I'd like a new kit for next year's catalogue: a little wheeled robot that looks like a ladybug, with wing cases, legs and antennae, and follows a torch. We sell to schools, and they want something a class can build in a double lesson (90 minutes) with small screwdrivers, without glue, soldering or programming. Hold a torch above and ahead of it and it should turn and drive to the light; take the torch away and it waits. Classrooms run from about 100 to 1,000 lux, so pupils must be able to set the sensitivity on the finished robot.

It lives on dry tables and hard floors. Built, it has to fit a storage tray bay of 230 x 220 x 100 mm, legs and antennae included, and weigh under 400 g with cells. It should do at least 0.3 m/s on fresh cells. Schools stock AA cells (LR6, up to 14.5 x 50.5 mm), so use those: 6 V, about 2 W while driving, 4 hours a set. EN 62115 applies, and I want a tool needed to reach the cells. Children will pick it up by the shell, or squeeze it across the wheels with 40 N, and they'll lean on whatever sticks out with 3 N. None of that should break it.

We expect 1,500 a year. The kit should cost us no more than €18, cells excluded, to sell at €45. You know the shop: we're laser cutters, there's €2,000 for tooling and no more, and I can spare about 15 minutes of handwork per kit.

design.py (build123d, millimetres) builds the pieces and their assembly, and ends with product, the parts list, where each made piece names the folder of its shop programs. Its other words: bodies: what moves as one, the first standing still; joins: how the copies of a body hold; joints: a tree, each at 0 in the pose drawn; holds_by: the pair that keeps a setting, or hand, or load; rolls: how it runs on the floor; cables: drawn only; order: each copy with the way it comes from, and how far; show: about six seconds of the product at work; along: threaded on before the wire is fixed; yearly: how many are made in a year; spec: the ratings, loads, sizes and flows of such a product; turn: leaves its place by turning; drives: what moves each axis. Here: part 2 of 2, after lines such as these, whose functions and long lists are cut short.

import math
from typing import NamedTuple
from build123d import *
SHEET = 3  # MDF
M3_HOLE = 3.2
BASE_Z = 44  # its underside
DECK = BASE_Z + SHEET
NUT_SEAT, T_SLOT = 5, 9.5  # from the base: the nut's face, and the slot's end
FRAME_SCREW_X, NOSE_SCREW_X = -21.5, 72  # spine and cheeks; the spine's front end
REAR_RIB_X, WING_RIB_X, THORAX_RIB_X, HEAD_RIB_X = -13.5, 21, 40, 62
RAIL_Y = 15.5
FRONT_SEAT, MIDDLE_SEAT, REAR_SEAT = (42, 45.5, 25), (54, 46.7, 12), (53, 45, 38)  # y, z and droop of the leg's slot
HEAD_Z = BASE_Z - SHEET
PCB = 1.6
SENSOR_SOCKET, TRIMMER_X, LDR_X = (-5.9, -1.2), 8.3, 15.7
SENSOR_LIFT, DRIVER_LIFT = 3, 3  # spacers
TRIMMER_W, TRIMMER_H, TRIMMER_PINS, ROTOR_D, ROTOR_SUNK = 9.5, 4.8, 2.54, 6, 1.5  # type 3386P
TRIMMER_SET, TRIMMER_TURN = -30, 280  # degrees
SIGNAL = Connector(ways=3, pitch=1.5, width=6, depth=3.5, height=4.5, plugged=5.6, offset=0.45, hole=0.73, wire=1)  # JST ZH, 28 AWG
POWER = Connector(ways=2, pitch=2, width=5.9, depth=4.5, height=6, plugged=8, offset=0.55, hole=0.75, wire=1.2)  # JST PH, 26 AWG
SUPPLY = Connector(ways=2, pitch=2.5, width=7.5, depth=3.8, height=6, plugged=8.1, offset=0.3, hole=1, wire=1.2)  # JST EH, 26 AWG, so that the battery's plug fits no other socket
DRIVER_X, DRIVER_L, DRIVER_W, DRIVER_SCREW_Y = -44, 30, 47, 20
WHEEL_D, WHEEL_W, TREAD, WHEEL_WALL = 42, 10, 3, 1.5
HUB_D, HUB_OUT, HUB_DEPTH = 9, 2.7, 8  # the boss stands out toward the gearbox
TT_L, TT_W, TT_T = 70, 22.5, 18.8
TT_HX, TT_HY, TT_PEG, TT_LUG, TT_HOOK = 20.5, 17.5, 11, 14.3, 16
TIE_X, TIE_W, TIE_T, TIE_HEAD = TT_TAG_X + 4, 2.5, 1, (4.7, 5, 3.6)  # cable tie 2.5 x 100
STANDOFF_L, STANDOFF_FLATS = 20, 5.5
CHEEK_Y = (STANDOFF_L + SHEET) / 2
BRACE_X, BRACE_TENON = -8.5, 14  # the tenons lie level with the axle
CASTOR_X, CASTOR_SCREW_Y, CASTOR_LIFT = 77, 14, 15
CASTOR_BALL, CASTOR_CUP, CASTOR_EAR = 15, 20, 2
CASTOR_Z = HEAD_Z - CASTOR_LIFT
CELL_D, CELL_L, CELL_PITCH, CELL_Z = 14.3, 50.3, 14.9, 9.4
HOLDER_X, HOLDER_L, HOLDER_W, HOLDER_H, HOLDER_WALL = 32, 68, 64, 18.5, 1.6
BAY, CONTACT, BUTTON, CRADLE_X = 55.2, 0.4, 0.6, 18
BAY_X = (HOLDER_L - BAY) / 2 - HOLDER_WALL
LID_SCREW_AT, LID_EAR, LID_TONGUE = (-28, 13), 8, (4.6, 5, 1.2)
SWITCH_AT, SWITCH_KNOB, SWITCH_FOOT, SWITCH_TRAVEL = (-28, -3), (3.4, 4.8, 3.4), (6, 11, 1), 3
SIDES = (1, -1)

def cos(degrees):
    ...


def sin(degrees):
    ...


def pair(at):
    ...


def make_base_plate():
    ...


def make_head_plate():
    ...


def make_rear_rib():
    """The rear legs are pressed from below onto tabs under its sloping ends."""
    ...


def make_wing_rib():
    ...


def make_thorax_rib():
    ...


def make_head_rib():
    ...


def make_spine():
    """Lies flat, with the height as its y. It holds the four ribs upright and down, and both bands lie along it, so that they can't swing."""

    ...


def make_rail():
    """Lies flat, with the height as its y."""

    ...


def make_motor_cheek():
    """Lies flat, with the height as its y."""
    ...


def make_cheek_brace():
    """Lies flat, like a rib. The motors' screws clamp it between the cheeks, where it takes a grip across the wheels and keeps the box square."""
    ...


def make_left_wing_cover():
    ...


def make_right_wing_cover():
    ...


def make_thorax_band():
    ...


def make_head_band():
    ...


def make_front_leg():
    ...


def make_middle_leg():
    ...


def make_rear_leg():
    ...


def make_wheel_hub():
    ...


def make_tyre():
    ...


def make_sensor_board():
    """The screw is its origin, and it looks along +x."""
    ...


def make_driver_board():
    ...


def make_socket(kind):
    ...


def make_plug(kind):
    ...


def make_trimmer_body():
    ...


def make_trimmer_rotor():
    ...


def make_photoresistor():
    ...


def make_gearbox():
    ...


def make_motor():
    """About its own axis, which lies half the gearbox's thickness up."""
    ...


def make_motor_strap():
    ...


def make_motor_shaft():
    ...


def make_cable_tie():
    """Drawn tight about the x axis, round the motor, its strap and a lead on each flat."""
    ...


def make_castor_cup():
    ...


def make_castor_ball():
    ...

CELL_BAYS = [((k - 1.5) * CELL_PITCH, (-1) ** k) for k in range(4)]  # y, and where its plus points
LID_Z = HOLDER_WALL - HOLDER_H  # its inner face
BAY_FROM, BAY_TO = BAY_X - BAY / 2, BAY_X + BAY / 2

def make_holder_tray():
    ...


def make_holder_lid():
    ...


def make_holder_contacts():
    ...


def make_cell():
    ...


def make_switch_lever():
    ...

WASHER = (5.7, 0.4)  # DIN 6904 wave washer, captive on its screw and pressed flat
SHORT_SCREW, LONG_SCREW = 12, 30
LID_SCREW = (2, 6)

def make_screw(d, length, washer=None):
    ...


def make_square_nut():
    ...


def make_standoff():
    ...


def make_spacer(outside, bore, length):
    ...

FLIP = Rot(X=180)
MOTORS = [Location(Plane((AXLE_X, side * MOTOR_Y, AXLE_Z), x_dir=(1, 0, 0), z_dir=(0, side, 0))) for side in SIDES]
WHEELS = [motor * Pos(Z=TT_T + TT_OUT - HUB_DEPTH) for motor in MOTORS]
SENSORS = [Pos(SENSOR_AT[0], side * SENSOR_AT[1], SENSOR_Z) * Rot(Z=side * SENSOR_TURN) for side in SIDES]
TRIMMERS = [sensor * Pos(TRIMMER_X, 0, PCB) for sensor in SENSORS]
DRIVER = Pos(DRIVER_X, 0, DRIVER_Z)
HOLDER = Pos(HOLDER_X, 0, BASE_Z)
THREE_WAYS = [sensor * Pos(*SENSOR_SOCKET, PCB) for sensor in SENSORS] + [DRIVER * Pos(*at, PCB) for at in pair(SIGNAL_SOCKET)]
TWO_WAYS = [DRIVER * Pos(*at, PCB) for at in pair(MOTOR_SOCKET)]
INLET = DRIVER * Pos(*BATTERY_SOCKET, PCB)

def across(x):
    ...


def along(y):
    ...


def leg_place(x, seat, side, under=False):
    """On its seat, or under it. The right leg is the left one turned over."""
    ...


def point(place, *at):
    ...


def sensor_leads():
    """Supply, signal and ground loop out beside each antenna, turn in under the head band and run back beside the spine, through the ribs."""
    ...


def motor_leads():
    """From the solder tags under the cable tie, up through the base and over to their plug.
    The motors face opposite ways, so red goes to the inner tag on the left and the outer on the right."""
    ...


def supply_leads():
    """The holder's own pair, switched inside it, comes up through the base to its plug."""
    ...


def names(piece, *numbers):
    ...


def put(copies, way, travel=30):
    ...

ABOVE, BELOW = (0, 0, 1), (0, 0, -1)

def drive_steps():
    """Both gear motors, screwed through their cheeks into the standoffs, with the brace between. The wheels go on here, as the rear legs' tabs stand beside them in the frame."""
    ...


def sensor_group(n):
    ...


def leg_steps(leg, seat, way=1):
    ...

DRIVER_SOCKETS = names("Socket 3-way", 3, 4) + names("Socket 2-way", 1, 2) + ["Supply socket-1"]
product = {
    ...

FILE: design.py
    "joins": [
        *[[f"Cable tie-{n}", f"Motor-{n}", "tie"] for n in (1, 2)],
        *[[f"Wheel hub-{n}", f"Motor shaft-{n}", "press"] for n in (1, 2)],
        *[[f"{hand} wing cover-1", piece, "snap"] for n, hand in ((1, "Left"), (2, "Right")) for piece in ("Rear rib-1", "Wing rib-1", f"Rail-{n}")],
        ["Thorax band-1", "Thorax rib-1", "snap"],
        *[["Head band-1", piece, "snap"] for piece in ("Head rib-1", "Spine-1")],
        *[[f"{leg}-{n}", piece, "snap"] for leg, piece in (("Front leg", "Head rib-1"), ("Middle leg", "Thorax rib-1"), ("Rear leg", "Rear rib-1")) for n in (1, 2)],
        *[[f"{part}-{n}", f"Sensor board-{n}", "solder"] for part in ("Trimmer body", "Photoresistor", "Socket 3-way") for n in (1, 2)],
        *[[socket, "Driver board-1", "solder"] for socket in DRIVER_SOCKETS],
        *[[f"Plug {ways}-way-{n}", f"Socket {ways}-way-{n}", "press"] for ways, count in ((3, 4), (2, 2)) for n in range(1, count + 1)],  # held by sprung contacts and a friction lock
        ["Supply plug-1", "Supply socket-1", "press"],  # held by sprung contacts and a friction lock
    ],
    "joints": [
        *[{"name": f"{hand} wheel", "type": "hinge", "on": "frame", "moves": f"{hand} wheel", "at": point(WHEELS[n], 0, 0, HUB_OUT + WHEEL_W / 2), "axis": [0, 1, 0]} for n, hand in enumerate(("left", "right"))],
        {"name": "castor", "type": "hinge", "on": "frame", "moves": "castor ball", "at": [CASTOR_X, 0, CASTOR_BALL / 2], "axis": [0, 1, 0]},  # the ball rolls any way
        *[{"name": f"{hand} trimmer", "type": "hinge", "on": "frame", "moves": f"{hand} trimmer", "at": point(TRIMMERS[n], 0, 0, TRIMMER_H), "axis": [0, 0, 1],
           "range": [-TRIMMER_TURN / 2 - TRIMMER_SET, TRIMMER_TURN / 2 - TRIMMER_SET], "holds_by": [f"Trimmer rotor-{n + 1}", f"Trimmer body-{n + 1}"]} for n, hand in enumerate(("left", "right"))],
        {"name": "power", "type": "slide", "on": "frame", "moves": "switch lever", "at": point(HOLDER, *SWITCH_AT, -HOLDER_H), "axis": [0, 1, 0], "range": [0, SWITCH_TRAVEL], "holds_by": ["Switch lever-1", "Holder tray-1"]},
    ],
    "drives": [{"joint": f"{hand} wheel", "by": [f"Gearbox-{n}", f"Motor shaft-{n}"], "rated": 0.02, "peak": 0.078, "speed": 1200, "brake": False} for n, hand in ((1, "left"), (2, "right"))],
    "rolls": {"along": [1, 0, 0], "wheels": [["left wheel", "Tyre-1"], ["right wheel", "Tyre-2"], ["castor", "Castor ball-1"]]},
    # One rail: 6 V from four AA cells, 0.35 A running and 1.5 A while both motors start, through the holder's switch, plug J1, the resettable fuse F1 (0.75 A), and Q3, which blocks reversed cells.
    # Left motor: fuse F2, plug J2 and MOSFET Q1, switched by the right sensor on J5. Right motor: fuse F3, plug J3 and MOSFET Q2, switched by the left sensor on J4.
    # A stalled motor draws 0.85 A through two 26 AWG leads, until its own fuse (which holds 0.35 A and trips at twice that) cuts it back.
    # Each sensor board draws up to 10 mA through three leads of 28 AWG: red 6 V, white signal, black ground.
    # The switch cuts both drives. There are no brakes or encoders.
    "cables": [*sensor_leads(), *motor_leads(), *supply_leads()],
    "order": [
        {"put": ["Base plate-1"]},
        put(["Holder tray-1", "Holder contacts-1", "Switch lever-1"], BELOW), put(names("Screw M3x12", 5, 6), BELOW), put(names("Square nut", 5, 6), ABOVE),
        put(["Rear rib-1", "Wing rib-1", "Thorax rib-1", "Head rib-1"], ABOVE),
        {"group": "spine", "steps": [{"put": ["Spine-1"]}, put(names("Square nut", 7, 8), (0, 1, 0))]},
        put("@spine", ABOVE, 40), put(names("Screw M3x12", 7, 8), BELOW),
        *leg_steps("Rear leg", REAR_SEAT, -1),
        put("Head plate-1", BELOW), put(names("Castor spacer", 1, 2), BELOW), put(["Castor cup-1", "Castor ball-1"], BELOW),
        put(names("Screw M3x30", 5, 6), BELOW, 45), put(names("Square nut", 11, 12), ABOVE),
        {"group": "driver", "steps": [{"put": ["Driver board-1"]}, put(DRIVER_SOCKETS, ABOVE)]},
        sensor_group(1), sensor_group(2),
        put(names("Board spacer", 1, 2, 3, 4), ABOVE), put("@driver", ABOVE), put("@sensor 1", ABOVE), put("@sensor 2", ABOVE),
        put(names("Screw M3x12", 1, 2, 3, 4), ABOVE), put(names("Square nut", 1, 2, 3, 4), BELOW),
        {"group": "drive", "steps": drive_steps()},
        put("@drive", BELOW, 60), put(names("Screw M3x12", 9, 10), ABOVE),
        put(names("Plug 3-way", 1, 2, 3, 4) + names("Plug 2-way", 1, 2) + ["Supply plug-1"], ABOVE),
        put(names("Rail", 1, 2), ABOVE),
        *leg_steps("Front leg", FRONT_SEAT), *leg_steps("Middle leg", MIDDLE_SEAT),
        put("Head band-1", ABOVE), put("Thorax band-1", ABOVE),
        put("Left wing cover-1", (0, sin(22), cos(22))), put("Right wing cover-1", (0, -sin(22), cos(22))),
        put(names("Cell", 1, 2, 3, 4), BELOW),
        {"put": ["Holder lid-1"], "turn": {"at": point(HOLDER, BAY_TO, 0, LID_Z), "axis": [0, 1, 0], "angle": -13}, "path": [[-2.5, 0, -0.5], [0, 0, -30]]},
        put("Lid screw-1", BELOW),
    ],
    "show": [
        {"move": {"power": SWITCH_TRAVEL}, "seconds": 0.3},
        {"move": {"left trimmer": 120, "right trimmer": 120}, "seconds": 0.8},
        {"move": {"power": 0}, "seconds": 0.3},
        {"light": True, "seconds": 0.3},
        {"move": {"left trimmer": 0, "right trimmer": 0}, "seconds": 0.8},
        {"move": {"roll": 400}, "seconds": 3.5, "steady": True},
    ],
    "spec": {"grams": 325, "size": [204, 198, 86], "volts": 6, "watts": 2, "run_hours": 4},
}

if __name__ == "__main__":
    rail, cheek, front_leg, middle_leg, rear_leg = make_rail(), make_motor_cheek(), make_front_leg(), make_middle_leg(), make_rear_leg()
    hub, tyre = make_wheel_hub(), make_tyre()
    gearbox, motor, strap, shaft, tie, cell = make_gearbox(), make_motor(), make_motor_strap(), make_motor_shaft(), make_cable_tie(), make_cell()
    sensor_board, trimmer, rotor, photoresistor = make_sensor_board(), make_trimmer_body(), make_trimmer_rotor(), make_photoresistor()
    socket_3, plug_3, socket_2, plug_2 = make_socket(SIGNAL), make_plug(SIGNAL), make_socket(POWER), make_plug(POWER)
    short_screw, long_screw, nut, standoff = make_screw(3, SHORT_SCREW, WASHER), make_screw(3, LONG_SCREW, WASHER), make_square_nut(), make_standoff()
    short_spacer, long_spacer = make_spacer(6, M3_HOLE, SENSOR_LIFT), make_spacer(6, M3_HOLE, CASTOR_LIFT)
    motor_screws = [place * Pos(at) for place in MOTORS for at in pair((-TT_HX, TT_HY / 2))]
    castor_screws = [Pos(*at, CASTOR_Z) for at in pair((CASTOR_X, CASTOR_SCREW_Y))]
    board_screws = SENSORS + [DRIVER * Pos(at) for at in pair((0, DRIVER_SCREW_Y))]
    holder_screws = [HOLDER * Pos(at) for at in pair((0, CELL_PITCH))]
    frame_screws = [Pos(x, 0, BASE_Z) * FLIP for x in (FRAME_SCREW_X, NOSE_SCREW_X)] + [Pos(*at, DECK) for at in pair((FRAME_SCREW_X, CHEEK_Y))]
    assembly = Compound(children=[
        Pos(Z=BASE_Z) * make_base_plate(),  # Base plate-1
        Pos(Z=HEAD_Z) * make_head_plate(),  # Head plate-1
        across(REAR_RIB_X) * make_rear_rib(),  # Rear rib-1
        across(WING_RIB_X) * make_wing_rib(),  # Wing rib-1
        across(THORAX_RIB_X) * make_thorax_rib(),  # Thorax rib-1
        across(HEAD_RIB_X) * make_head_rib(),  # Head rib-1
        along(0) * make_spine(),  # Spine-1
        *[along(side * RAIL_Y) * rail for side in SIDES],  # Rail
        *[along(side * CHEEK_Y) * cheek for side in SIDES],  # Motor cheek
        across(BRACE_X) * make_cheek_brace(),  # Cheek brace-1
        Pos() * make_left_wing_cover(),  # Left wing cover-1
        Pos() * make_right_wing_cover(),  # Right wing cover-1
        Pos() * make_thorax_band(),  # Thorax band-1
        Pos() * make_head_band(),  # Head band-1
        *[leg_place(HEAD_RIB_X, FRONT_SEAT, side) * front_leg for side in SIDES],  # Front leg
        *[leg_place(THORAX_RIB_X, MIDDLE_SEAT, side) * middle_leg for side in SIDES],  # Middle leg
        *[leg_place(REAR_RIB_X, REAR_SEAT, side, under=True) * rear_leg for side in SIDES],  # Rear leg
        *[place * gearbox for place in MOTORS],  # Gearbox
        *[place * Pos(Z=TT_T / 2) * motor for place in MOTORS],  # Motor
        *[place * strap for place in MOTORS],  # Motor strap
        *[place * shaft for place in MOTORS],  # Motor shaft
        *[place * Pos(TIE_X, 0, TT_T / 2) * tie for place in MOTORS],  # Cable tie
        *[place * hub for place in WHEELS],  # Wheel hub
        *[place * tyre for place in WHEELS],  # Tyre
        Pos(CASTOR_X, 0, CASTOR_Z) * make_castor_cup(),  # Castor cup-1
        Pos(CASTOR_X, 0, CASTOR_BALL / 2) * make_castor_ball(),  # Castor ball-1
        *[place * long_spacer for place in castor_screws],  # Castor spacer
        HOLDER * make_holder_tray(),  # Holder tray-1
        HOLDER * make_holder_contacts(),  # Holder contacts-1
        HOLDER * make_holder_lid(),  # Holder lid-1
        HOLDER * Pos(*LID_SCREW_AT, -HOLDER_H) * FLIP * make_screw(*LID_SCREW),  # Lid screw-1
        HOLDER * make_switch_lever(),  # Switch lever-1
        *[HOLDER * Pos(BAY_X + way * (BAY / 2 - CONTACT - BUTTON - CELL_L), y, -CELL_Z) * Rot(Y=90 * way) * cell for y, way in CELL_BAYS],  # Cell
        DRIVER * make_driver_board(),  # Driver board-1
        *[place * sensor_board for place in SENSORS],  # Sensor board
        *[place * trimmer for place in TRIMMERS],  # Trimmer body
        *[place * Rot(Z=TRIMMER_SET) * rotor for place in TRIMMERS],  # Trimmer rotor
        *[place * Pos(LDR_X, 0, PCB) * photoresistor for place in SENSORS],  # Photoresistor
        *[place * socket_3 for place in THREE_WAYS],  # Socket 3-way
        *[place * plug_3 for place in THREE_WAYS],  # Plug 3-way
        *[place * socket_2 for place in TWO_WAYS],  # Socket 2-way
        *[place * plug_2 for place in TWO_WAYS],  # Plug 2-way
        INLET * make_socket(SUPPLY),  # Supply socket-1
        INLET * make_plug(SUPPLY),  # Supply plug-1
        *[place * Pos(Z=-SENSOR_LIFT) * short_spacer for place in board_screws],  # Board spacer
        *[place * Pos(Z=-SHEET - STANDOFF_L) * standoff for place in motor_screws[:2]],  # Standoff
        *[place * Pos(Z=PCB) * short_screw for place in board_screws],  # Screw M3x12
        *[place * Pos(Z=-SENSOR_LIFT - SHEET) * FLIP * nut for place in board_screws],  # Square nut
        *[place * Pos(Z=-HOLDER_WALL) * FLIP * short_screw for place in holder_screws],  # Screw M3x12
        *[place * Pos(Z=SHEET) * nut for place in holder_screws],  # Square nut
        *[place * short_screw for place in frame_screws],  # Screw M3x12
        *[place * Pos(Z=-SHEET - NUT_SEAT) * FLIP * nut for place in frame_screws],  # Square nut
        *[place * Pos(Z=TT_T) * long_screw for place in motor_screws],  # Screw M3x30
        *[place * Pos(Z=-CASTOR_EAR) * FLIP * long_screw for place in castor_screws],  # Screw M3x30
        *[place * Pos(Z=DECK - CASTOR_Z) * nut for place in castor_screws],  # Square nut
    ])
